A university laboratory that studies how tiny animals jump needs an insect-scale jumping robot. Students will use it to repeat jumps in front of a high-speed camera and to test ideas about take-off and landing. It must leap many times its own length, land on its feet more often than not, and be ready for another jump after a short reset by hand.

The robot stands free on a dry indoor bench at 15 to 30 °C. It weighs so little that a wire or a probe would tip it over, so a jump must start without either. The operator must also be able to call off a jump before it happens.

The laboratory builds the robots itself, about twenty a year. It has a small workshop with plain machines, whose finest cut is about 0.15 mm wide, and patient hands with tweezers and a microscope. Pieces that the workshop cannot make may be bought. This is a middle-priced research tool: hours at the bench are acceptable, special tooling is not. It mates with no other equipment, and no product standard applies.

| Need | Target or limit |
|---|---|
| Yearly volume | 20 |
| Mass, ready to jump | at most 125 mg |
| Size, ready to jump | within 35 × 22 × 15 mm |
| Jump height | at least 300 mm |
| Landings on its feet | at least two in three |
| Start command to jump | at most 10 s, and can be called off |
| Floor slope while waiting | up to 5 degrees |
| Life | at least 100 jumps |
| Cost | middle-priced |

## Design

## What a 300 mm jump asks for

Lifting 110 mg by 300 mm takes 0.11 g × 9.81 m/s² × 0.3 m = 0.32 mJ. I aim for a take-off at 3 m/s, which is 0.5 mJ, to leave room for drag and spin. With legs about 14 mm long the push lasts about 2 × 14 mm / 3 m/s = 9 ms, so the legs need some 55 mW.

No battery and motor fit in 125 mg. A shape memory coil does, and a lamp can heat it without touching the robot. It takes seconds to heat, though, so the energy must be stored slowly and let go at once. The slow loading also gives the operator time to call off the jump: switch off the lamp and the coil relaxes.

## One coil that loads and fires

| Choice | Option | Verdict |
|---|---|---|
| Release | Hook latch with a second coil | Another coil with its crimps adds about 20 mg: 130 mg, over the limit |
| | Pull line that crosses the hinge | Chosen: no extra piece |
| Leg hinge | Pin in drilled holes | 0.05 mm of play is a sixth of the offset that holds the latch |
| | Film between rigid skins | Chosen: no play |
| Spring | Flat beam | The cold coil cannot cock it |
| | Beam set to a bow | Chosen |

The coil lies above a springy beam and pulls on a small link at the nose that carries both legs. At rest the pull line passes 0.29 mm below the hinge and holds the link shut. The heated coil shortens and bows the beam upward, and the rear anchor rises. After about 36 degrees the line crosses the hinge, the torque reverses, and the link whips the legs down.

## Matching beam to coil

The coil has 4.5 turns of 0.25 mm wire at 2.0 mm mean diameter. Hot, its rate is 25,000 × 0.25⁴ / (8 × 2³ × 4.5) = 0.34 N/mm. It has 5.6 mm of stroke until the turns touch and uses about 2.35 mm to reach dead centre. That leaves at most 0.34 × 3.3 = 1.1 N there. I expect about 0.95 N once its leads flex. Cold, it yields at 0.2 to 0.4 N.

The beam must therefore rest below 0.4 N and fire well between the two pulls. It is FR-4, 0.13 mm thick, widening from 3.8 to 9.6 mm, and heat-set to a bow of 19 degrees. The cold coil draws it on to about 30.

| State | Pull needed | Coil gives |
|---|---|---|
| Cocked, cold | 0.29 N | 0.2 to 0.4 N |
| Dead centre, hot | 0.75 N | about 0.95 N, 1.1 N at most |

The firing figure allows a factor of 1.4 for the seated hook and the weight's bed, which stiffen the beam at full bow.

- A flat beam would need 0.29 × 30/11 = 0.79 N to cock, which the cold coil cannot give.
- At 0.15 mm the firing pull rises by (0.15/0.13)³ to 1.15 N, and the coil stalls.
- At 0.10 mm it falls to 0.34 N, and the robot can fire cold.

At dead centre the beam holds at most ½ × 3.7 N mm × 0.83 rad = 1.5 mJ, up to three times the take-off energy. Its root sees 0.75 N × 4.0 mm on a section of 3.8 × 0.13 mm, or 280 MPa. That is high for glass-epoxy, which breaks in bending at about 415 MPa along its warp. Whether the root lasts 100 jumps isn't shown: the stiffest beam that I pair must first be flexed to dead centre that often.

Coils and beams vary. Paired by chance, the strongest cold coil would raise the flaps to about 14 mm, and with a soft beam past the 15 mm limit. So I pair them before assembly by three measurements: the cold coil's yield, its hot pull at 3.3 mm of stretch, and the pull along the strand's line that draws the bare beam to a bow of 35 degrees, about 0.35 N as designed.

- The coil may yield at no more than its beam's figure, so it cannot bow the beam past 35 degrees. The highest flap corner swings at 19.0 mm about a point 3.6 mm above the floor, and stands 22.7 degrees above that point at a bow of 30. At 35 it is 3.6 + 19.0 × sin 27.7° = 12.4 mm high.
- The beam's figure may be at most 0.40 N. It then fires at 0.75 × 0.40/0.35 = 0.86 N, below the 0.95 N that I expect of the hot coil. Its root then sees 280 × 0.86/0.75 = 320 MPa.

## A hinge that must not buckle

The strand pulls 0.92 mm from the hinge, so the torque, zero at dead centre, rises in the kick to at most 0.75 × 0.92 = 0.7 N mm, or 0.86 × 0.92 = 0.8 N mm with the stiffest beam that I pair. The same pull pushes the link back into the head and compresses the film.

The link has to swing 190 degrees, from 50 below the head's plane to 140 above it. Straight-edged skins would have to stand back 0.65 mm on each side to allow that. The 1.3 mm of free film between them would buckle at about 0.1 N with free ends and 0.4 N with clamped ones. Interlocking teeth leave only 0.2 mm free, which carries about 4 N.

The teeth are 0.2 mm wide in 0.4 mm notches, at a pitch of 0.6 mm, which a 0.15 mm cut can make. The notch roots, 0.65 mm from the axis, are also the open stop. Cheeks folded down from the head are the shut stop, and their slanted edges set the latch.

The stop is rated for a knock of 1.6 N mm. Borne 0.69 mm from the axis, that is about 2.3 N across 3.25 mm of film, or 28 MPa. The superelastic leg wire gives way at about 1.2 N mm and limits the blow.

## Standing, flying and landing

Both legs are one wire, threaded through the link like a staple. Each foot has a flat sole 2.8 mm long under the centre of mass and a toe that curves up.

In free flight gravity cannot turn the robot, so a belly weight alone would not right it. It needs drag behind and above the centre of mass. Two creased flaps put about 80 mm² in the air behind the beam. Broadside at 3 m/s they catch about 0.5 mN, half the robot's weight. A 12 mg weight under the beam lowers the centre of mass. The size limit leaves room for this span without folding flaps.

## Materials and processes for twenty a year

Nothing here justifies a mould or a die. The workshop's laser does not cut FR-4, so the beam is bought cut and bowed.

| Piece | Material | Process |
|---|---|---|
| Head, cheek and link skins | phenolic laminate 0.2 mm | laser |
| Hinge film | PET 0.025 mm | laser, folded |
| Adhesive layers | acrylic 0.025 mm | laser, hot pressed |
| Spring beam | FR-4 0.13 mm | bought |
| Leg wire | nickel-titanium 0.2 mm | bent and shape-set in a jig |
| Feet | PET 0.15 mm | laser, formed |
| Drag flaps | PET 0.075 mm | laser, creased |
| Belly weight | ABS | turned, drilled to 12 mg |
| Weight bed | soft polyurethane adhesive | laid as a ring |
| Coil with front crimp | nickel-titanium, nickel silver | bought |
| Crimp sleeves | brass C260 | parted off, crimped |
| Pull strand | aramid 0.12 mm | bought thread, tied |

Skins, adhesive and film are cut as whole sheets and pressed on pins, so the teeth line up without handling single panels. Inside corners have a radius of 0.08 mm to suit the cut.

## Assembly, trigger setting and service

1. Press the five layers flat, cut the laminate free, fold the cheeks square and lock them with glue.
2. Pair a beam with a coil and glue the beam under the head. Thread the leg wire from the front, glue it to the link and glue on the feet.
3. Crimp a sleeve on the strand against its stopper knot and solder it to the coil's front crimp, away from the laminate.
4. Swing the coil's hook down through the beam's slot and up into the tail notch, then crimp its end.
5. Draw the cold coil out and tie the strand to the link.
6. Glue on the flaps and bed the weight.
7. Try a jump. Tie the strand longer if it fires early, shorter if it stalls. Then glue the knot.

There are no cables or hoses. After each jump the coil cools and tweezers fold the legs back, which stretches it again.

## Check against the brief

| Target | Verdict |
|---|---|
| 20 a year | Met: laser, lathe and hand work, with no tooling beyond simple jigs |
| 125 mg | Met: about 110 mg |
| 35 × 22 × 15 mm | Met: about 28.5 × 18.1 × 10.9 mm, cocked, and at most about 12.4 mm high within the pairing limits, which may leave some coils unused; the flaps rise to about 20 mm while the beam loads |
| 300 mm jump | To be tested: up to 1.5 mJ stored for 0.32 mJ of lift |
| Two landings in three | To be tested |
| 10 s, can be called off | To be tested: 5 to 8 s expected under a 5 W/cm² lamp |
| 5 degree slope | To be tested: flat sole under the centre of mass |
| 100 jumps | To be tested: film, coil and beam root are in doubt |
| 15 to 30 °C | To be tested at both ends: a 70 °C coil should not fire on a warm bench, but heats slowest on a cold one |
| Short reset by hand | To be tested: the coil must cool before the legs are folded |
| Middle-priced | Not costed: coil, beam and bench hours must be priced before release |

Weak spots that stay open:

- **Film:** it strains by 15% at full opening, past its yield, so it wears. If it cracks within 100 openings, the free film must grow from 0.2 to 0.3 mm, which cuts the strain to 10% and still carries about 1.9 N.
- **Coil:** firing puts 8 × 0.75 × 2 / (π × 0.25³) = 245 MPa of shear into the wire, 280 MPa with the stiffest beam that I pair, and more in the last turn. The wire's curvature and direct shear add 18% on the inside of the turns. I expect hundreds of jumps from it, not a long life, but a coil has yet to prove 100 at the highest firing pull.
- **Firing margin:** it is only about 0.2 N, and 0.1 N with the stiffest beam that I pair, so every robot needs its trial jump. As the 0.95 N is only expected, each coil's hot pull at 3.3 mm of stretch must also be measured before pairing, and exceed its beam's firing pull.
- **Heat:** the lamp must be aimed at the coil alone, with the black weight and the head shaded. At 5 W/cm² it also burns a hand within seconds, so a bought spring-return push-button in its supply lights it only while held down. The free hand must still keep out of the light. The lamp, its button and a shade are not in the model yet; all three must be added, the shade so that it also keeps the hand out.

design.py (build123d, millimetres) builds the pieces and their assembly, and ends with product, the parts list, where each made piece names the folder of its shop programs. Its other words: bodies: what moves as one, the first standing still; joins: how the copies of a body hold; joints: a tree, each at 0 in the pose drawn; after: joints that move first; lifted: off the floor for this move; flexible: thin and springy; stops: copies that meet at the end of a range; loops: pins that close a linkage; order: each copy with the way it comes from, and how far; show: about six seconds of the product at work; flexes: a piece that bends as the hinge; bends: pressed aside as the other moves; in_place: wound, tied or threaded where it sits; yearly: how many are made in a year; spec: the ratings, loads, sizes and flows of such a product; turn: leaves its place by turning; drives: what moves each axis; balances: it walks, flies, swims or balances.

FILE: design.py
"""Springtail jumping microrobot: a torque-reversal catapult that one shape memory coil both loads and fires.

The cold coil holds the leg link shut on the cheeks, because its pull passes below the hinge. Heated, it
shortens and bends the beam like a bow; the rear anchor rises until the pull crosses the hinge, and the link
whips the legs down. Flaps and belly weight right the robot in the air. Tweezers fold the legs back, which
stretches the cold coil again until its yield pull and the beam's are equal.
"""

import math

from build123d import *


# Five-layer laminate: whole sheets of skin, adhesive, film, adhesive and skin, pressed flat on pins, cut free, then folded
SKIN = 0.2
BOND = 0.025
FILM = 0.025
CORE = FILM / 2 + BOND  # from the middle of the film to a skin
FACE = CORE + SKIN  # and to the outside

# Stance; the leg hinge lies along y at x = 0
HINGE_Z = 5.0
PITCH = 10  # the head stands nose up
FOLD = 50  # the shut link hangs below the plane of the head

# Toothed fold lines
TOOTH_PITCH = 0.6  # coarse enough for the laser's kerf
NOTCH_W = 0.4  # 0.2 wider than the tooth that swings through it
HINGE_NOTCH, CHEEK_NOTCH = 0.65, 0.45  # deep, from the fold's axis; the hinge's notch roots are the open stop
TOOTH_GAP = 0.1  # from the fold's axis to the tips of the teeth: the film bends between them and the kerf passes
NOOK = 0.08  # inside corners clear the kerf
HINGE_TEETH = [0.75 + k * TOOTH_PITCH for k in range(3)]  # the link's, from the middle
CHEEK_TEETH = [1.1 + k * TOOTH_PITCH for k in range(4)]  # a cheek's, from the hinge
RELIEF_D = 0.4  # where two folds of the film meet

# Head and cheeks
HEAD_L = 6.7
HEAD_HALF = 2.0  # to the cheeks' fold lines
SLOT_L, SLOT_W = 6.2, 0.35  # the strand's way through the hinge
CHEEK_L, CHEEK_H = 3.0, 1.15

# Link, from the hinge
LINK_L, LINK_HALF, LINK_TIP_HALF = 2.6, 2.2, 0.6
LINK_FLARE, LINK_SHOULDER = 0.6, 1.85
TIE_AT = 1.85
LEG_AT, LEG_HALF = 1.5, 1.45
TIE_HOLE = 0.3
LEG_HOLE_L, LEG_HOLE_W = 0.55, 0.25  # drawn out for the wire's bend; its close sides bear the legs' torque

# Spring beam, from the hinge
BEAM_T = 0.13  # a stock core, soft enough for the hot coil to draw it past dead centre
BEAM_FROM = 4.2  # glued under the head from here
BEAM_L, BEAM_HALF = 19.1, 4.8  # to the rear corners
BEAM_R, BEAM_BOW = 7.0, 30  # as the cold coil holds it
BEAM_FREE = 19  # heat-set to this bow over the same arc, so that the cold coil need only draw it the rest of the way
TAIL_L, TAIL_HALF = 0.9, 2.0  # the middle reaches past the corners
DIVE_AT, DIVE_L = -1.3, 0.65  # from the corners: the coil's hook goes down this slot
HOOK_AT, HOOK_SLOT_W = 0.3, 0.3  # and comes up here, in a notch that is open to the rear

# Drag flaps, flat, from the beam's rear corners and its centre line
FLAP_T = 0.075  # the pair weighs 12 mg with its glue
FLAP_ROOT, FLAP_ROOT_W = 5.0, 0.5
FLAP_INNER, FLAP_KEEL, FLAP_OUTER = (8.9, 1.7), (7.8, 5.4), (7.0, 9.2)
FLAP_VEE = 16  # each wing rises from the keel
CREASE_R, CREASE_GAP = 0.2, 0.3

# Feet, from where the sole first meets the floor
FOOT_T = 0.15
FOOT_X, FOOT_Y = 8.3, 3.9
HEEL_L, HEEL_R, HEEL_TURN, HEEL_W = 1.8, 8.0, 22, 0.7
SOLE_L = 2.8
TOE_L, TOE_R, TOE_TURN, TOE_W = 2.3, 2.0, 46, 5.1
RIB_W, TOE_BAR = 0.55, 1.1
SLIT_FROM, SLIT_W, SLIT_R = 0.5, (0.3, 0.6), 0.1

# Leg wire: one staple through the link
WIRE_D, WIRE_R = 0.2, 0.4
BOW_SLOPE, BOW_R = 26, 2.2  # it lies flat on the link's face, bowed toward the hinge, and the strand lashes its crown down
KNEE = 0.7  # behind the link's film
KNEE_R, ANKLE = 1.0, 0.3  # knee and ankle are gentle enough to thread through the link; the ankle lies this far before the heel
WIRE_LAP = 0.5  # along the sole

# Belly weight
WEIGHT_D, WEIGHT_H, WEIGHT_EDGE = 3.8, 1.8, 0.6
TRIM_D, TRIM_DEPTH = 2.8, 1.3  # drilled to 12 mg; the ring that is left is its seat
BED_T = 0.1  # the ring of soft glue under the beam, where it is thinnest
WEIGHT_AT = 9.75  # along the beam

# Shape memory coil: left-handed, close-wound when free, here cold and stretched; placed from the hinge
COIL_WIRE, COIL_R, COIL_PITCH, COIL_TURNS = 0.25, 1.0, 1.5, 4.5
COIL_X, COIL_Z, COIL_RISE = 9.1, 0.9, 9.5
HOOK_DIVE, HOOK_R = 60, 0.75  # its way under the beam: one arc, annealed in with the turns and never bent cold
HOOK_SWING = 140  # tipped back so far, the hook's tip goes straight down the slot
COIL_END, HOOK_END = 1.0, 0.15  # stand out of the crimps; the hook's is cut back after crimping

# Crimps and strand
CRIMP_D, CRIMP_L = 0.8, 1.3
CRIMP_T, DENT, DENT_R = 0.6, 0.1, 0.2  # as the pliers leave it: flattened, with a crease along each side
CRIMP_X, CRIMP_Z, CRIMP_RISE = 7.55, 1.15, 58
SLEEVE_BACK = 0.35  # the strand's sleeve lies beside the coil's crimp, set back along it
TUBE_BORE = 0.5  # before crimping
STRAND_D = 0.12
KNOT_D = 0.4  # a figure-eight stopper in the strand's tail, too thick for the crimped bore
KNOT_AT = CRIMP_L + math.sqrt(KNOT_D**2 - COIL_WIRE**2) / 2  # it sits on the bore's rim

# Travel
LEG_SWING = round(FOLD + 2 * math.degrees(math.atan2(HINGE_NOTCH, FACE)))  # until the outer skins meet; the pull brakes the last of it
BEAM_SLACK, BEAM_SWING = 10, 40  # flatter as it whips back; bowed past dead centre
BEAM_PIVOT = 8.9  # the whole beam bends; its tail moves as if hinged at this length


def sin(degrees):
    return math.sin(math.radians(degrees))


def cos(degrees):
    return math.cos(math.radians(degrees))


def tan(degrees):
    return math.tan(math.radians(degrees))


def spot(frame, x=0.0, y=0.0, z=0.0):
    return (frame * Pos(x, y, z)).position


def way(frame, x=0.0, y=0.0, z=0.0):
    return (spot(frame, x, y, z) - frame.position).normalized()


def allowance(angle, radius, thickness):
    """The flat length that a bend takes up."""
    return math.radians(abs(angle)) * (radius + thickness / 2)


def fold_radius(angle):
    """The film's inner radius in a fold: it bends evenly from teeth to teeth."""
    return 2 * TOOTH_GAP / math.radians(angle) - FILM / 2


def fold_gain(angle):
    """How much further each panel lies from the fold's sharp corner than it lay from its line."""
    return (fold_radius(angle) + FILM / 2) * tan(angle / 2) - TOOTH_GAP


BEAM_ARC = allowance(BEAM_BOW, BEAM_R, BEAM_T)
HEEL_ARC = allowance(HEEL_TURN, HEEL_R, FOOT_T)
TOE_ARC = allowance(TOE_TURN, TOE_R, FOOT_T)
FOOT_START, FOOT_END = -HEEL_ARC - HEEL_L, SOLE_L + TOE_ARC + TOE_L
BOW_RISE = LEG_HALF * tan(BOW_SLOPE)  # to where the bow's two straights would meet
CROWN_AT = LEG_AT - BOW_RISE + BOW_R * (1 / cos(BOW_SLOPE) - 1)
LINK_SLOT_L = CROWN_AT - WIRE_D / 2  # the strand's slot ends at the crown

# Frames; those of the laminate lie in the middle of its film
HINGE = Pos(0, 0, HINGE_Z)
HEAD = HINGE * Rot(0, PITCH, 0)
LINK = HEAD * Pos(-fold_gain(FOLD)) * Rot(0, -FOLD, 0) * Pos(-fold_gain(FOLD))
CHEEKS = [HEAD * Pos(0, side * (HEAD_HALF + fold_gain(90))) * Rot(-90, 0, 0) * Pos(0, fold_gain(90)) for side in (1, -1)]
FEET = [Pos(FOOT_X, side * FOOT_Y, 0) for side in (1, -1)]
COIL = HINGE * Pos(COIL_X, 0, COIL_Z) * Rot(0, -COIL_RISE, 0)
CRIMP = HINGE * Pos(CRIMP_X, 0, CRIMP_Z) * Rot(0, 90 - CRIMP_RISE, 0) * Pos(0, 0, -CRIMP_L / 2)
SLEEVE = CRIMP * Pos(-CRIMP_D, 0, -SLEEVE_BACK)


def on_beam(length):
    """The beam's upper face at that length from the hinge."""
    turn = BEAM_BOW * min((length - HEAD_L) / BEAM_ARC, 1)
    return HEAD * Pos(HEAD_L, 0, BEAM_R - FACE) * Rot(0, -turn, 0) * Pos(max(length - HEAD_L - BEAM_ARC, 0), 0, -BEAM_R)


TAIL = on_beam(BEAM_L)
BELLY = on_beam(WEIGHT_AT) * Pos(0, 0, -BEAM_T - BED_T)  # the weight's seat
FRONT_ANCHOR = spot(LINK, -LINK_SLOT_L + STRAND_D / 2, 0, FACE)  # the strand's knot
REAR_ANCHOR = spot(TAIL, HOOK_AT - HOOK_R)  # the middle of the hook, on the web that it passes under
DIVE = TAIL * Pos(HOOK_AT - HOOK_R) * Rot(0, HOOK_DIVE, 0) * Pos(0, 0, -HOOK_R)  # where the hook's arc begins


# Sheet and wire features


def both_sides(half):
    """A closed outline from its left half."""
    return half + [(x, -y) for x, y in reversed(half)]


def wrapped(strip, thickness, angle, radius):
    """A flat strip that starts at y = 0, rolled about an axis along x."""
    reach = radius + thickness if angle > 0 else -radius  # from the underside to the axis
    rate = angle / allowance(angle, radius, thickness)
    edges = []
    for edge in strip.outer_wire().edges():
        points = [Vector(p.X, reach * sin(p.Y * rate - angle / 2)) for p in (edge @ (k / 8) for k in range(9))]
        edges.append(Edge.make_line(points[0], points[-1]) if abs(points[0].Y - points[-1].Y) < 1e-7 else Edge.make_spline(points))
    span = strip.bounding_box()
    arc = Edge.make_three_point_arc(*[(span.min.X - 1, reach * sin(a), -reach * cos(a)) for a in (-60, 0, 60)])
    underside = (Face.extrude(arc, (span.size.X + 2, 0, 0)) & Solid.extrude(Face(Wire(edges)), (0, 0, -2 * reach))).face()
    return Pos(0, 0, reach) * Rot(angle / 2, 0, 0) * Solid.thicken(underside, math.copysign(thickness, underside.normal_at().Z))


def bend(sheet, thickness, start, end, angle, radius):
    """A sketched bend: what lies left of the line from start to end turns up by angle."""
    line, width = Vector(end) - Vector(start), allowance(angle, radius, thickness)
    frame = Location(Plane(start, line, (0, 0, 1))) * Pos(0, -width / 2)
    sheet = sheet.moved(frame.inverse())
    zone = Solid.make_box(line.length, width, 3 * thickness, Plane.XY.offset(-thickness))
    fixed, flange = (sheet - zone).solids().sort_by(Axis.Y)
    strips = [wrapped(face, thickness, angle, radius) for face in (sheet & zone).faces().group_by(Axis.Z)[0]]
    axis = Axis((0, 0, radius + thickness if angle > 0 else -radius), (1, 0, 0))
    return fixed.fuse(*strips, flange.moved(Pos(0, -width)).rotate(axis, angle), tol=1e-4).solid().moved(frame)


def sheet_piece(blank, thickness, bends=()):
    """A blank of that thickness with its bends, the outermost first."""
    with BuildPart() as piece:
        extrude(blank, thickness, dir=(0, 0, 1))
        for fold in bends:
            add(bend(piece.solid(), thickness, *fold), mode=Mode.REPLACE)
    return piece.part


def rounded_path(corners, radii):
    """Straights through the corners, joined by arcs of those radii."""
    edges, at = [], corners[0]
    for before, corner, after, radius in zip(corners, corners[1:], corners[2:], radii):
        inward, outward = (corner - before).normalized(), (after - corner).normalized()
        back = radius * tan(inward.get_angle(outward) / 2)
        edges += [Edge.make_line(at, corner - inward * back), Edge.make_tangent_arc(corner - inward * back, inward, corner + outward * back)]
        at = corner + outward * back
    return edges + [Edge.make_line(at, corners[-1])]


def blend(before, after):
    """A smooth curve from the end of one edge to the start of the next."""
    start, end = before @ 1, after @ 0
    reach = (end - start).length / 2.5
    return Edge.make_bezier(start, start + (before % 1) * reach, end - (after % 0) * reach, end)


def wire_piece(edges, diameter):
    with BuildPart() as piece:
        with BuildSketch(Plane(edges[0] @ 0, z_dir=edges[0] % 0)):
            Circle(diameter / 2)
        sweep(path=Wire(edges))
    return piece.part


# Flat patterns

HEAD_SIDE = HEAD_HALF - TOOTH_GAP
LINK_EDGE = [(-TOOTH_GAP, HEAD_HALF), (-LINK_FLARE, LINK_HALF), (-LINK_SHOULDER, LINK_HALF), (-LINK_L, LINK_TIP_HALF)]
STOP_X = FACE / sin(FOLD) - fold_gain(FOLD) - fold_gain(90) / tan(FOLD)  # the shut link lies on the cheeks' slanted edges
CHEEK_EDGE = [(STOP_X - TOOTH_GAP / tan(FOLD), TOOTH_GAP), (CHEEK_L, TOOTH_GAP), (CHEEK_L, CHEEK_H), (STOP_X - CHEEK_H / tan(FOLD), CHEEK_H)]


def head_blank():
    with BuildSketch() as blank:
        Polygon(*both_sides([(HEAD_L, HEAD_SIDE), (TOOTH_GAP, HEAD_SIDE)]), align=None)
        with Locations([(0, side * y) for y in HINGE_TEETH for side in (1, -1)]):
            RectangleRounded(2 * HINGE_NOTCH, NOTCH_W, NOOK, mode=Mode.SUBTRACT)
        with Locations([(x, side * HEAD_HALF) for x in CHEEK_TEETH for side in (1, -1)]):
            RectangleRounded(NOTCH_W, 2 * CHEEK_NOTCH, NOOK, mode=Mode.SUBTRACT)
        SlotOverall(2 * SLOT_L, SLOT_W, mode=Mode.SUBTRACT)
    return blank.sketch


def link_holes():
    with BuildSketch() as holes:
        with Locations((-TIE_AT, 0)):
            Circle(TIE_HOLE / 2)
        for side in (1, -1):
            with Locations(Pos(-LEG_AT, side * LEG_HALF) * Rot(0, 0, side * (BOW_SLOPE - 90))):
                with Locations(((LEG_HOLE_L - LEG_HOLE_W) / 2, 0)):
                    SlotOverall(LEG_HOLE_L, LEG_HOLE_W)
    return holes.sketch


def link_blank():
    with BuildSketch() as blank:
        Polygon(*both_sides(LINK_EDGE), align=None)
        with Locations([(0, side * (y - TOOTH_PITCH / 2)) for y in HINGE_TEETH[1:] for side in (1, -1)]):
            RectangleRounded(2 * HINGE_NOTCH, NOTCH_W, NOOK, mode=Mode.SUBTRACT)
        RectangleRounded(2 * HINGE_NOTCH, 2 * HINGE_TEETH[0] - TOOTH_PITCH + NOTCH_W, NOOK, mode=Mode.SUBTRACT)
        SlotOverall(2 * LINK_SLOT_L, SLOT_W, mode=Mode.SUBTRACT)
        add(link_holes(), mode=Mode.SUBTRACT)
    return blank.sketch


def cheek_blank():
    with BuildSketch() as blank:
        Polygon(*CHEEK_EDGE, align=None)
        with Locations([(x - TOOTH_PITCH / 2, 0) for x in CHEEK_TEETH[1:]]):
            RectangleRounded(NOTCH_W, 2 * CHEEK_NOTCH, NOOK, mode=Mode.SUBTRACT)
        RectangleRounded(2 * CHEEK_TEETH[0] - TOOTH_PITCH + NOTCH_W, 2 * CHEEK_NOTCH, NOOK, mode=Mode.SUBTRACT)
    return blank.sketch


def laminate_outline():
    """Head, link and both cheeks, as they are cut free of the pressed sheets."""
    root, _, heel, toe = [(x, HEAD_HALF + y) for x, y in CHEEK_EDGE]
    with BuildSketch() as outline:
        Polygon(*both_sides([(HEAD_L, HEAD_SIDE), (CHEEK_L, HEAD_SIDE), heel, toe, root, *LINK_EDGE]), align=None)
    return outline.sketch


def film_holes():
    with BuildSketch() as holes:
        with Locations([(0, side * HEAD_HALF) for side in (1, -1)]):
            Circle(RELIEF_D / 2)
        with Locations(((SLOT_L - LINK_SLOT_L) / 2, 0)):
            SlotOverall(SLOT_L + LINK_SLOT_L, SLOT_W)
        add(link_holes())
    return holes.sketch


def film_blank():
    """One film runs through head, link and both cheeks."""
    with BuildSketch() as blank:
        add(laminate_outline())
        add(film_holes(), mode=Mode.SUBTRACT)
    return blank.sketch


def beam_half(length):
    return HEAD_SIDE + (BEAM_HALF - HEAD_SIDE) * (length - HEAD_L) / (BEAM_L - HEAD_L)


def beam_blank():
    with BuildSketch() as blank:
        Polygon(*both_sides([(BEAM_L + TAIL_L, TAIL_HALF), (BEAM_L, BEAM_HALF), (HEAD_L, HEAD_SIDE), (BEAM_FROM, HEAD_SIDE)]), align=None)
        with Locations((BEAM_L + DIVE_AT, 0)):
            SlotOverall(DIVE_L, HOOK_SLOT_W, mode=Mode.SUBTRACT)
        with Locations((BEAM_L + TAIL_L, 0)):
            SlotOverall(2 * (TAIL_L - HOOK_AT) + COIL_WIRE, HOOK_SLOT_W, mode=Mode.SUBTRACT)
    return blank.sketch


def flap_blank(side):
    root = beam_half(BEAM_L - FLAP_ROOT)
    outline = [(-FLAP_ROOT, root), (-FLAP_ROOT, root - FLAP_ROOT_W), (0, TAIL_HALF), FLAP_INNER, FLAP_KEEL, FLAP_OUTER, (0, BEAM_HALF)]
    with BuildSketch() as blank:
        Polygon(*[(x, side * y) for x, y in outline][::side], align=None)
    return blank.sketch


def foot_half(x):
    return (HEEL_W + (TOE_W - HEEL_W) * (x - FOOT_START) / (FOOT_END - FOOT_START)) / 2


def foot_blank():
    """A fan of three ribs and a bar across the toes."""
    slit = [(SLIT_FROM, 0), (SLIT_FROM, SLIT_W[0]), (FOOT_END - TOE_BAR, SLIT_W[1]), (FOOT_END - TOE_BAR, 0)]
    with BuildSketch() as blank:
        Polygon(*both_sides([(FOOT_END, TOE_W / 2), (FOOT_START, HEEL_W / 2)]), align=None)
        for side in (1, -1):
            with BuildSketch(mode=Mode.SUBTRACT) as cut:
                Polygon(*[(x, side * (foot_half(x) - RIB_W - inset)) for x, inset in slit][::side], align=None)
                fillet(cut.vertices(), SLIT_R)
    return blank.sketch


# Bends: start and end of the line, angle, inner radius


def across(x, half):
    """A bend line square to x: for the flange beyond it, or with a negative half for the one before it."""
    return (x, half), (x, -half)


BEAM_BENDS = [(*across(HEAD_L + BEAM_ARC / 2, BEAM_HALF), BEAM_BOW, BEAM_R)]
FOOT_BENDS = [(*across(SOLE_L + TOE_ARC / 2, TOE_W / 2), TOE_TURN, TOE_R), (*across(-HEEL_ARC / 2, -TOE_W / 2), HEEL_TURN, HEEL_R)]
FILM_BENDS = [
    ((0, HEAD_HALF), (CHEEK_L + NOOK, HEAD_HALF), -90, fold_radius(90)),
    ((CHEEK_L + NOOK, -HEAD_HALF), (0, -HEAD_HALF), -90, fold_radius(90)),
    (*across(0, -HEAD_HALF), -FOLD, fold_radius(FOLD)),
]


def flap_bends(side):
    """Two creases that run together toward the tip make the V."""
    tip_x, tip_y = FLAP_KEEL[0] + CREASE_GAP, FLAP_KEEL[1]
    inner, outer = (0, TAIL_HALF - CREASE_GAP / 2), (0, BEAM_HALF + CREASE_GAP / 2)
    lines = [((tip_x, tip_y - CREASE_GAP / 2), inner), (outer, (tip_x, tip_y + CREASE_GAP / 2))]
    return [(*[(x, side * y) for x, y in line][::side], FLAP_VEE, CREASE_R) for line in lines]


# Centre lines


def leg_path():
    """From the left sole up through the link, over its face and down to the right sole; about the hinge."""
    halves, bed = [], HEEL_R - WIRE_D / 2
    for side, foot in zip((1, -1), FEET):
        sole = foot * Pos(0, 0, FOOT_T + WIRE_D / 2)
        heel = sole * Pos(-bed * tan(HEEL_TURN / 2)) * Rot(0, HEEL_TURN, 0)
        hole = LINK * Pos(-LEG_AT, side * LEG_HALF)
        halves.append([spot(sole, WIRE_LAP), spot(heel), spot(heel, -bed * tan(HEEL_TURN / 2) - HEEL_L - ANKLE), spot(hole, z=-KNEE), spot(hole, z=FACE + WIRE_D / 2)])
    corners = [*halves[0], spot(LINK, BOW_RISE - LEG_AT, 0, FACE + WIRE_D / 2), *halves[1][::-1]]
    radii = [bed, KNEE_R, KNEE_R, WIRE_R]
    return rounded_path([corner - HINGE.position for corner in corners], [*radii, BOW_R, *radii[::-1]])


def strand_path():
    """From its knot round the link's web and the leg wire's crown, out through the slot, and twice through the sleeve to its stopper; about the anchor."""
    near, far, lie = -LINK_SLOT_L + STRAND_D / 2, -TIE_AT + (TIE_HOLE - STRAND_D) / 2, FACE + STRAND_D / 2
    wrap = (WIRE_D + STRAND_D) / 2
    over = lie + (near - far) * (WIRE_D / 2 + wrap - STRAND_D / 2) / (-CROWN_AT - far)
    tie = [spot(LINK, x, 0, z) for x, z in [(near, CORE), (near, -lie), (far, -lie), (far, lie), (near, over), (near, FACE)]]
    inside, outside = (COIL_WIRE - STRAND_D) / 2, -(CRIMP_D + STRAND_D) / 2
    low, high = -STRAND_D, CRIMP_L + STRAND_D
    lock = [(0, inside, low), (0, inside, high), (outside, -inside, high), (outside, -inside, low), (0, -inside, low), (0, -inside, KNOT_AT)]
    corners = tie + [spot(SLEEVE, *point) for point in lock]
    return rounded_path([corner - FRONT_ANCHOR for corner in corners], [*[STRAND_D] * 3, wrap, *[STRAND_D] * len(lock)])


def coil_path():
    """Up through the front crimp, round the turns, down through the beam and up into the rear crimp; about the coil's axis."""
    axis = COIL * Location(Plane((0, 0, 0), x_dir=(0, 0, -1), z_dir=(1, 0, 0)))
    quarter = Edge.make_helix(COIL_PITCH, COIL_PITCH / 4, COIL_R, lefthand=True)
    turns = [quarter.moved(axis * Pos(0, 0, k * COIL_PITCH / 4) * Rot(0, 0, -90 * k)) for k in range(round(4 * COIL_TURNS))]
    front = Edge.make_line(spot(CRIMP, z=-COIL_END), spot(CRIMP, z=CRIMP_L))
    rear = [
        Edge.make_line(spot(DIVE, -(HOOK_R * cos(HOOK_DIVE) + COIL_WIRE) / sin(HOOK_DIVE)), DIVE.position),
        Edge.make_tangent_arc(DIVE.position, way(DIVE, x=1), spot(TAIL, HOOK_AT)),
        Edge.make_line(spot(TAIL, HOOK_AT), spot(TAIL, HOOK_AT, 0, CRIMP_L + HOOK_END)),
    ]
    return [edge.moved(COIL.inverse()) for edge in [front, blend(front, turns[0]), *turns, blend(turns[-1], rear[0]), *rear]]


# Pieces


def make_hinge_film():
    return sheet_piece(film_blank(), FILM, FILM_BENDS)


def make_head_skin():
    return sheet_piece(head_blank(), SKIN)


def make_head_adhesive():
    return sheet_piece(head_blank(), BOND)


def make_link_skin():
    return sheet_piece(link_blank(), SKIN)


def make_link_adhesive():
    return sheet_piece(link_blank(), BOND)


def make_cheek_skin():
    return sheet_piece(cheek_blank(), SKIN)


def make_cheek_adhesive():
    return sheet_piece(cheek_blank(), BOND)


def make_spring_beam():
    return sheet_piece(beam_blank(), BEAM_T, BEAM_BENDS)


def make_left_flap():
    return sheet_piece(flap_blank(1), FLAP_T, flap_bends(1))


def make_right_flap():
    left = make_left_flap()
    with BuildPart() as flap:
        mirror(left, Plane.XZ)
    return flap.part


def make_foot():
    return sheet_piece(foot_blank(), FOOT_T, FOOT_BENDS)


def make_leg_wire():
    return wire_piece(leg_path(), WIRE_D)


def make_belly_weight():
    with BuildPart() as weight:
        Cylinder(WEIGHT_D / 2, WEIGHT_H, align=(Align.CENTER, Align.CENTER, Align.MAX))
        fillet(weight.edges().sort_by(Axis.Z)[0], WEIGHT_EDGE)
        Hole(TRIM_D / 2, TRIM_DEPTH)
    return weight.part


def make_weight_bed():
    """Soft glue fills the gap between the weight's flat seat and the bowed beam, and gives as the beam bends."""
    arc_end, straight_end = (BELLY.inverse() * on_beam(length) * Pos(0, 0, -BEAM_T) for length in (HEAD_L + BEAM_ARC, BEAM_L))
    with BuildPart() as bed:
        with BuildSketch():
            Circle(WEIGHT_D / 2)
            Circle(TRIM_D / 2, mode=Mode.SUBTRACT)
        extrude(amount=WEIGHT_H)
        with BuildSketch(Plane.XZ):
            with Locations((0, BED_T + BEAM_T + BEAM_R)):
                Circle(BEAM_R + BEAM_T)
            Polygon(*[(p.X, p.Z) for p in (arc_end.position, straight_end.position, spot(arc_end, z=BEAM_R))], align=None)
        extrude(amount=WEIGHT_D, both=True, mode=Mode.SUBTRACT)
    return bed.part


def make_pull_strand():
    thread = wire_piece(strand_path(), STRAND_D)
    with BuildPart() as strand:
        add(thread)
        with Locations(spot(SLEEVE, z=KNOT_AT) - FRONT_ANCHOR):
            Sphere(KNOT_D / 2)
    return strand.part


def make_sma_coil():
    return wire_piece(coil_path(), COIL_WIRE)


def crimped_tube():
    with BuildPart() as tube:
        with BuildSketch():
            SlotOverall(CRIMP_D, CRIMP_T)
            Circle(COIL_WIRE / 2, mode=Mode.SUBTRACT)
            with Locations([(0, side * (CRIMP_T / 2 - DENT + DENT_R)) for side in (1, -1)]):
                Circle(DENT_R, mode=Mode.SUBTRACT)
        extrude(amount=CRIMP_L)
    return tube.part


def make_front_crimp():
    return crimped_tube()


def make_crimp_sleeve():
    return crimped_tube()


if __name__ == "__main__":
    head_skin, link_skin, cheek_skin = make_head_skin(), make_link_skin(), make_cheek_skin()
    head_adhesive, link_adhesive, cheek_adhesive = make_head_adhesive(), make_link_adhesive(), make_cheek_adhesive()
    foot, sleeve = make_foot(), make_crimp_sleeve()
    skins, bonds = [Pos(0, 0, -FACE), Pos(0, 0, CORE)], [Pos(0, 0, -CORE), Pos(0, 0, FILM / 2)]
    assembly = Compound(children=[
        HEAD * Pos(0, 0, -FILM / 2) * make_hinge_film(),  # Hinge film-1
        *[HEAD * layer * head_skin for layer in skins],  # Head skin
        *[HEAD * layer * head_adhesive for layer in bonds],  # Head adhesive
        *[cheek * layer * cheek_skin for cheek in CHEEKS for layer in skins],  # Cheek skin
        *[cheek * layer * cheek_adhesive for cheek in CHEEKS for layer in bonds],  # Cheek adhesive
        *[LINK * layer * link_skin for layer in skins],  # Link skin
        *[LINK * layer * link_adhesive for layer in bonds],  # Link adhesive
        HINGE * make_leg_wire(),  # Leg wire-1
        *[place * foot for place in FEET],  # Foot
        HEAD * Pos(0, 0, -FACE - BEAM_T) * make_spring_beam(),  # Spring beam-1
        TAIL * make_left_flap(),  # Left flap-1
        TAIL * make_right_flap(),  # Right flap-1
        BELLY * make_weight_bed(),  # Weight bed-1
        BELLY * make_belly_weight(),  # Belly weight-1
        COIL * make_sma_coil(),  # SMA coil-1
        CRIMP * make_front_crimp(),  # Front crimp-1
        SLEEVE * sleeve,  # Crimp sleeve-1
        TAIL * Pos(HOOK_AT) * sleeve,  # Crimp sleeve-2
        Pos(FRONT_ANCHOR) * make_pull_strand(),  # Pull strand-1
    ])

# Materials
SKIN_SHEET = "phenolic laminate"
# No stock of the shop springs like FR-4, and its laser doesn't cut it: a laminator supplies the beam cut and bowed
BEAM_FOIL = f"FR-4 glass-epoxy foil {BEAM_T}, warp lengthwise, cut to outline and heat-set to a bow of {BEAM_FREE} degrees"
POLYIMIDE = "PET"
ADHESIVE = "acrylic"  # acrylic sheet adhesive
FOOT_SHEET = "PET"
SUPERELASTIC = "nickel-titanium"  # superelastic wire, shape-set in its jig; it springs back from a strain of 6%
CRIMP_TUBE = "brass C260"
WEIGHT_ROD = "ABS"
ACTUATOR = "nickel-titanium shape memory coil actuator with end crimp and hook, wire 0.25, 70 C, 1.5 N"
AMBER, PALE, YELLOW, WHITE = "#a8702a plastic", "#d6d3ae plastic", "#b39a10 plastic", "#e6dedb plastic"

# The catapult
PULL = (REAR_ANCHOR - FRONT_ANCHOR).normalized()
PIVOT = spot(on_beam(BEAM_PIVOT))
LEVER = HINGE.position - FRONT_ANCHOR
BOW = REAR_ANCHOR - PIVOT
DEAD_CENTRE = LEVER.get_angle(BOW) + math.degrees(math.asin(LEVER.normalized().cross(HINGE.position - PIVOT).length / BOW.length))  # of the beam
BEAM_E = 20000  # N/mm2, FR-4; it cocks and fires with anything from 14,000 to 26,000
BEAM_RATE = 2.25 * BEAM_E * 2 * beam_half(BEAM_PIVOT) * BEAM_T**3 / 12 / (BEAM_L - HEAD_L)  # N mm a radian, as a cantilever hinged at its pivot
PRELOAD = BEAM_BOW - BEAM_FREE  # degrees
REST_PULL = BEAM_RATE * math.radians(PRELOAD) / BOW.cross(PULL).length  # 0.3 N holds the link shut: the cold coil yields at 0.2 to 0.4
STIFFENING = 1.4  # at full bow the seated hook shortens the beam's working length, and the weight's bed resists
FIRING_PULL = STIFFENING * BEAM_RATE * math.radians(PRELOAD + DEAD_CENTRE) / LEVER.normalized().cross(HINGE.position - PIVOT).length  # 0.75 N, about twice what the cold coil can give
STROKE = COIL_TURNS * (COIL_PITCH - COIL_WIRE)  # until the turns touch
HOT_RATE = 25000 * COIL_WIRE**4 / (8 * (2 * COIL_R) ** 3 * COIL_TURNS)  # N/mm
OVERSTRETCH = 0.5  # with the beam slack and the legs shut
LOADING_STROKE = 2.35  # to dead centre
HOT_PULL = HOT_RATE * (STROKE - LOADING_STROKE)  # 1.1 N, the most that the hot coil could give at dead centre
KICK_TORQUE = round(FIRING_PULL * LEVER.length / 1000, 4)  # N m: the beam gives way to any greater pull
KICK_SPEED = 60000  # degrees a second at the end of the kick
KNOCK = 0.0016  # N m that the open stop must bear; the superelastic legs give way at 0.0012


def made(folder, material, finish, **more):
    return {"folder": folder, "material": material, "finish": finish, **more}


def layers(panel, numbers):
    return [f"{panel} {layer}-{n}" for n in numbers for layer in ("adhesive", "skin")]


def laminated(panel, count):
    """Each skin is bonded to the film by its adhesive."""
    return [[f"{panel} adhesive-{n}", other, "glue"] for n in range(1, count + 1) for other in (f"{panel} skin-{n}", "Hinge film-1")]


def sheet(side, layer, number, cheeks, direction):
    """Head, link and both cheeks of one layer arrive together, in the frame of their sheet."""
    panels = [f"Head {layer}-{number}", f"Link {layer}-{number}", *[f"Cheek {layer}-{n}" for n in cheeks]]
    name = f"{side} {layer} sheet"
    return [{"group": name, "steps": [step for panel in panels for step in put([panel], direction)]}, *put([f"@{name}"], direction)]


def put(copies, direction):
    return [{"put": [copy], "from": direction, "travel": 10} for copy in copies]


product = {
    "name": "Springtail jumping microrobot",
    "yearly": 20,
    "pieces": {
        "Hinge film": made("hinge_film", POLYIMIDE, YELLOW, flexible=True),
        "Head skin": made("head_skin", SKIN_SHEET, AMBER),
        "Head adhesive": made("head_adhesive", ADHESIVE, "clear"),
        "Cheek skin": made("cheek_skin", SKIN_SHEET, AMBER),
        "Cheek adhesive": made("cheek_adhesive", ADHESIVE, "clear"),
        "Link skin": made("link_skin", SKIN_SHEET, AMBER),
        "Link adhesive": made("link_adhesive", ADHESIVE, "clear"),
        "Leg wire": made("leg_wire", SUPERELASTIC, "stainless steel", flexible=True),
        "Foot": made("foot", FOOT_SHEET, WHITE),
        "Spring beam": {"bought": BEAM_FOIL, "material": "FR-4", "finish": PALE, "grams": 0.024, "flexible": True},
        "Left flap": made("left_flap", POLYIMIDE, YELLOW),
        "Right flap": made("right_flap", POLYIMIDE, YELLOW),
        "Belly weight": made("belly_weight", WEIGHT_ROD, "#2e251e plastic"),
        "Weight bed": {"bought": "flexible polyurethane adhesive, 25 Shore A", "material": "rubber", "finish": "#e3d69a plastic", "grams": 0.001},
        "SMA coil": {"bought": ACTUATOR, "material": "nickel-titanium", "finish": "blackened steel", "grams": 0.013, "flexible": True},
        "Front crimp": {"bought": ACTUATOR, "material": "nickel silver", "finish": "nickel silver", "grams": 0.0035},
        "Crimp sleeve": made("crimp_sleeve", CRIMP_TUBE, "brass", set=True),
        "Pull strand": {"bought": "aramid thread 0.12", "material": "aramid", "finish": "white plastic", "grams": 0.0003, "flexible": True},
    },
    "bodies": {
        "head": ["Hinge film-1", *layers("Head", (1, 2)), *layers("Cheek", (1, 2, 3, 4))],
        "link": [*layers("Link", (1, 2)), "Leg wire-1", "Foot-1", "Foot-2"],
        "tail": ["Spring beam-1", "Left flap-1", "Right flap-1", "Weight bed-1", "Belly weight-1"],
        "pull": ["Pull strand-1", "Crimp sleeve-1", "Front crimp-1"],
        "coil": ["SMA coil-1", "Crimp sleeve-2"],  # the sleeve stays seated on the tail while the hook flexes
    },
    "joins": [
        *laminated("Head", 2),
        *laminated("Cheek", 4),
        *laminated("Link", 2),
        *[[cheek, "Head skin-1", "glue"] for cheek in ("Cheek skin-1", "Cheek skin-4")],  # locks the folds
        ["Leg wire-1", "Link skin-2", "glue"],  # along the bow, and into both slots
        *[[foot, "Leg wire-1", "glue"] for foot in ("Foot-1", "Foot-2")],
        *[[copy, "Spring beam-1", "glue"] for copy in ("Head skin-1", "Left flap-1", "Right flap-1")],
        *[["Weight bed-1", copy, "glue"] for copy in ("Spring beam-1", "Belly weight-1")],
        ["Pull strand-1", "Link skin-2", "tie"],  # the knot sets the strand's length, and can be tied again; the cold coil takes up half a millimetre
        ["Crimp sleeve-1", "Pull strand-1", "crimp"],
        ["Crimp sleeve-1", "Front crimp-1", "solder"],
        ["Crimp sleeve-2", "SMA coil-1", "crimp"],
    ],
    "joints": [
        # The link lets go at dead centre and the beam unbends through the kick, which leaves the floor
        {"name": "leg", "type": "hinge", "on": "head", "moves": "link", "at": HINGE.position, "axis": [0, 1, 0], "range": [0, LEG_SWING], "flexes": "Hinge film-1", "after": {"beam": 20}, "lifted": True},
        {"name": "beam", "type": "hinge", "on": "head", "moves": "tail", "at": PIVOT, "axis": [0, -1, 0], "range": [-BEAM_SLACK, BEAM_SWING], "flexes": "Spring beam-1"},
        {"name": "strand", "type": "hinge", "on": "link", "moves": "pull", "at": FRONT_ANCHOR, "axis": [0, -1, 0], "range": [-BEAM_SLACK, LEG_SWING + BEAM_SWING / 2], "flexes": "Pull strand-1"},
        {"name": "stroke", "type": "slide", "on": "pull", "moves": "coil", "at": spot(COIL, COIL_TURNS * COIL_PITCH / 2), "axis": -PULL, "range": [-OVERSTRETCH, STROKE], "flexes": "SMA coil-1"},
    ],
    "loops": [{"between": ["coil", "tail"], "at": REAR_ANCHOR, "axis": [0, 1, 0]}],
    "bends": [["Pull strand-1", "Leg wire-1"]],  # near the end of the swing
    "stops": [
        {"joint": "leg", "at": 0, "between": ["Link skin-1", "Cheek skin-1"]},  # on both cheeks: this sets the latch
        {"joint": "leg", "at": LEG_SWING, "between": ["Link skin-2", "Head skin-2"]},
    ],
    # The one coil also bends the beam, and it only pulls: the legs come back by hand
    "drives": [{"joint": "leg", "by": ["SMA coil-1", "Front crimp-1"], "rated": KICK_TORQUE, "peak": KICK_TORQUE, "speed": KICK_SPEED}],
    # No supply, board, sensor or cable is carried, and nothing touches the robot while it loads: a halogen spot of 5 W/cm2,
    # aimed from the side and clear of the jump, heats the black coil. Shutting it off before dead centre aborts the jump
    "balances": True,  # it jumps, and rights itself in flight
    "order": [
        # Each of these five layers is one sheet on the pins; they are pressed flat, and folded only once cut free. Listed here as folded
        {"put": ["Hinge film-1"]},
        *sheet("lower", "adhesive", 1, (1, 4), way(HEAD, z=-1)),
        *sheet("lower", "skin", 1, (1, 4), way(HEAD, z=-1)),
        *sheet("upper", "adhesive", 2, (2, 3), way(HEAD, z=1)),
        *sheet("upper", "skin", 2, (2, 3), way(HEAD, z=1)),
        *put(["Spring beam-1"], way(HEAD, z=-1)),
        {"put": ["Leg wire-1"], "in_place": "threaded"},  # from the front until its bow lies on the link; the legs flex by 1.3% on the way
        *put(["Foot-1", "Foot-2"], [0, 0, -1]),
        # The sleeve is crimped on the strand first, hard against its stopper knot, and only then soldered to the front crimp, away from the laminate; the strand hangs free till it is tied
        {"group": "actuator", "steps": [{"put": ["SMA coil-1", "Front crimp-1"]}, *put(["Crimp sleeve-1"], way(SLEEVE, x=-1))]},
        {"put": ["@actuator"], "turn": {"at": REAR_ANCHOR, "axis": [0, 1, 0], "angle": HOOK_SWING}, "from": way(TAIL * Rot(0, HOOK_SWING, 0), z=-1), "travel": 10},  # swung in like a fish hook
        *put(["Crimp sleeve-2"], way(TAIL, z=1)),
        {"put": ["Pull strand-1"], "in_place": "tied"},  # just taut, with the cold coil drawn out to its pitch; the knot is glued after a trial jump
        *put(["Left flap-1", "Right flap-1"], way(TAIL, z=1)),
        {"put": ["Weight bed-1"], "in_place": "poured"},
        *put(["Belly weight-1"], way(BELLY, z=-1)),
    ],
    "show": [
        {"move": {"leg": 0, "beam": DEAD_CENTRE + 1}, "seconds": 2.5},  # the heated coil loads the beam
        {"move": {"leg": 90, "beam": 22}, "seconds": 0.6},
        {"move": {"leg": LEG_SWING, "beam": 8}, "seconds": 0.4},
        {"move": {"leg": LEG_SWING, "beam": 0}, "seconds": 1},  # the coil cools
        {"move": {"leg": 0, "beam": 0}, "seconds": 1.5},  # tweezers fold the legs back
    ],
    "spec": {
        "grams": 0.11,
        "loads": [{"joint": "leg", "newton_metres": KNOCK}, {"joint": "beam", "newtons": round(HOT_PULL, 1)}],
    },
}
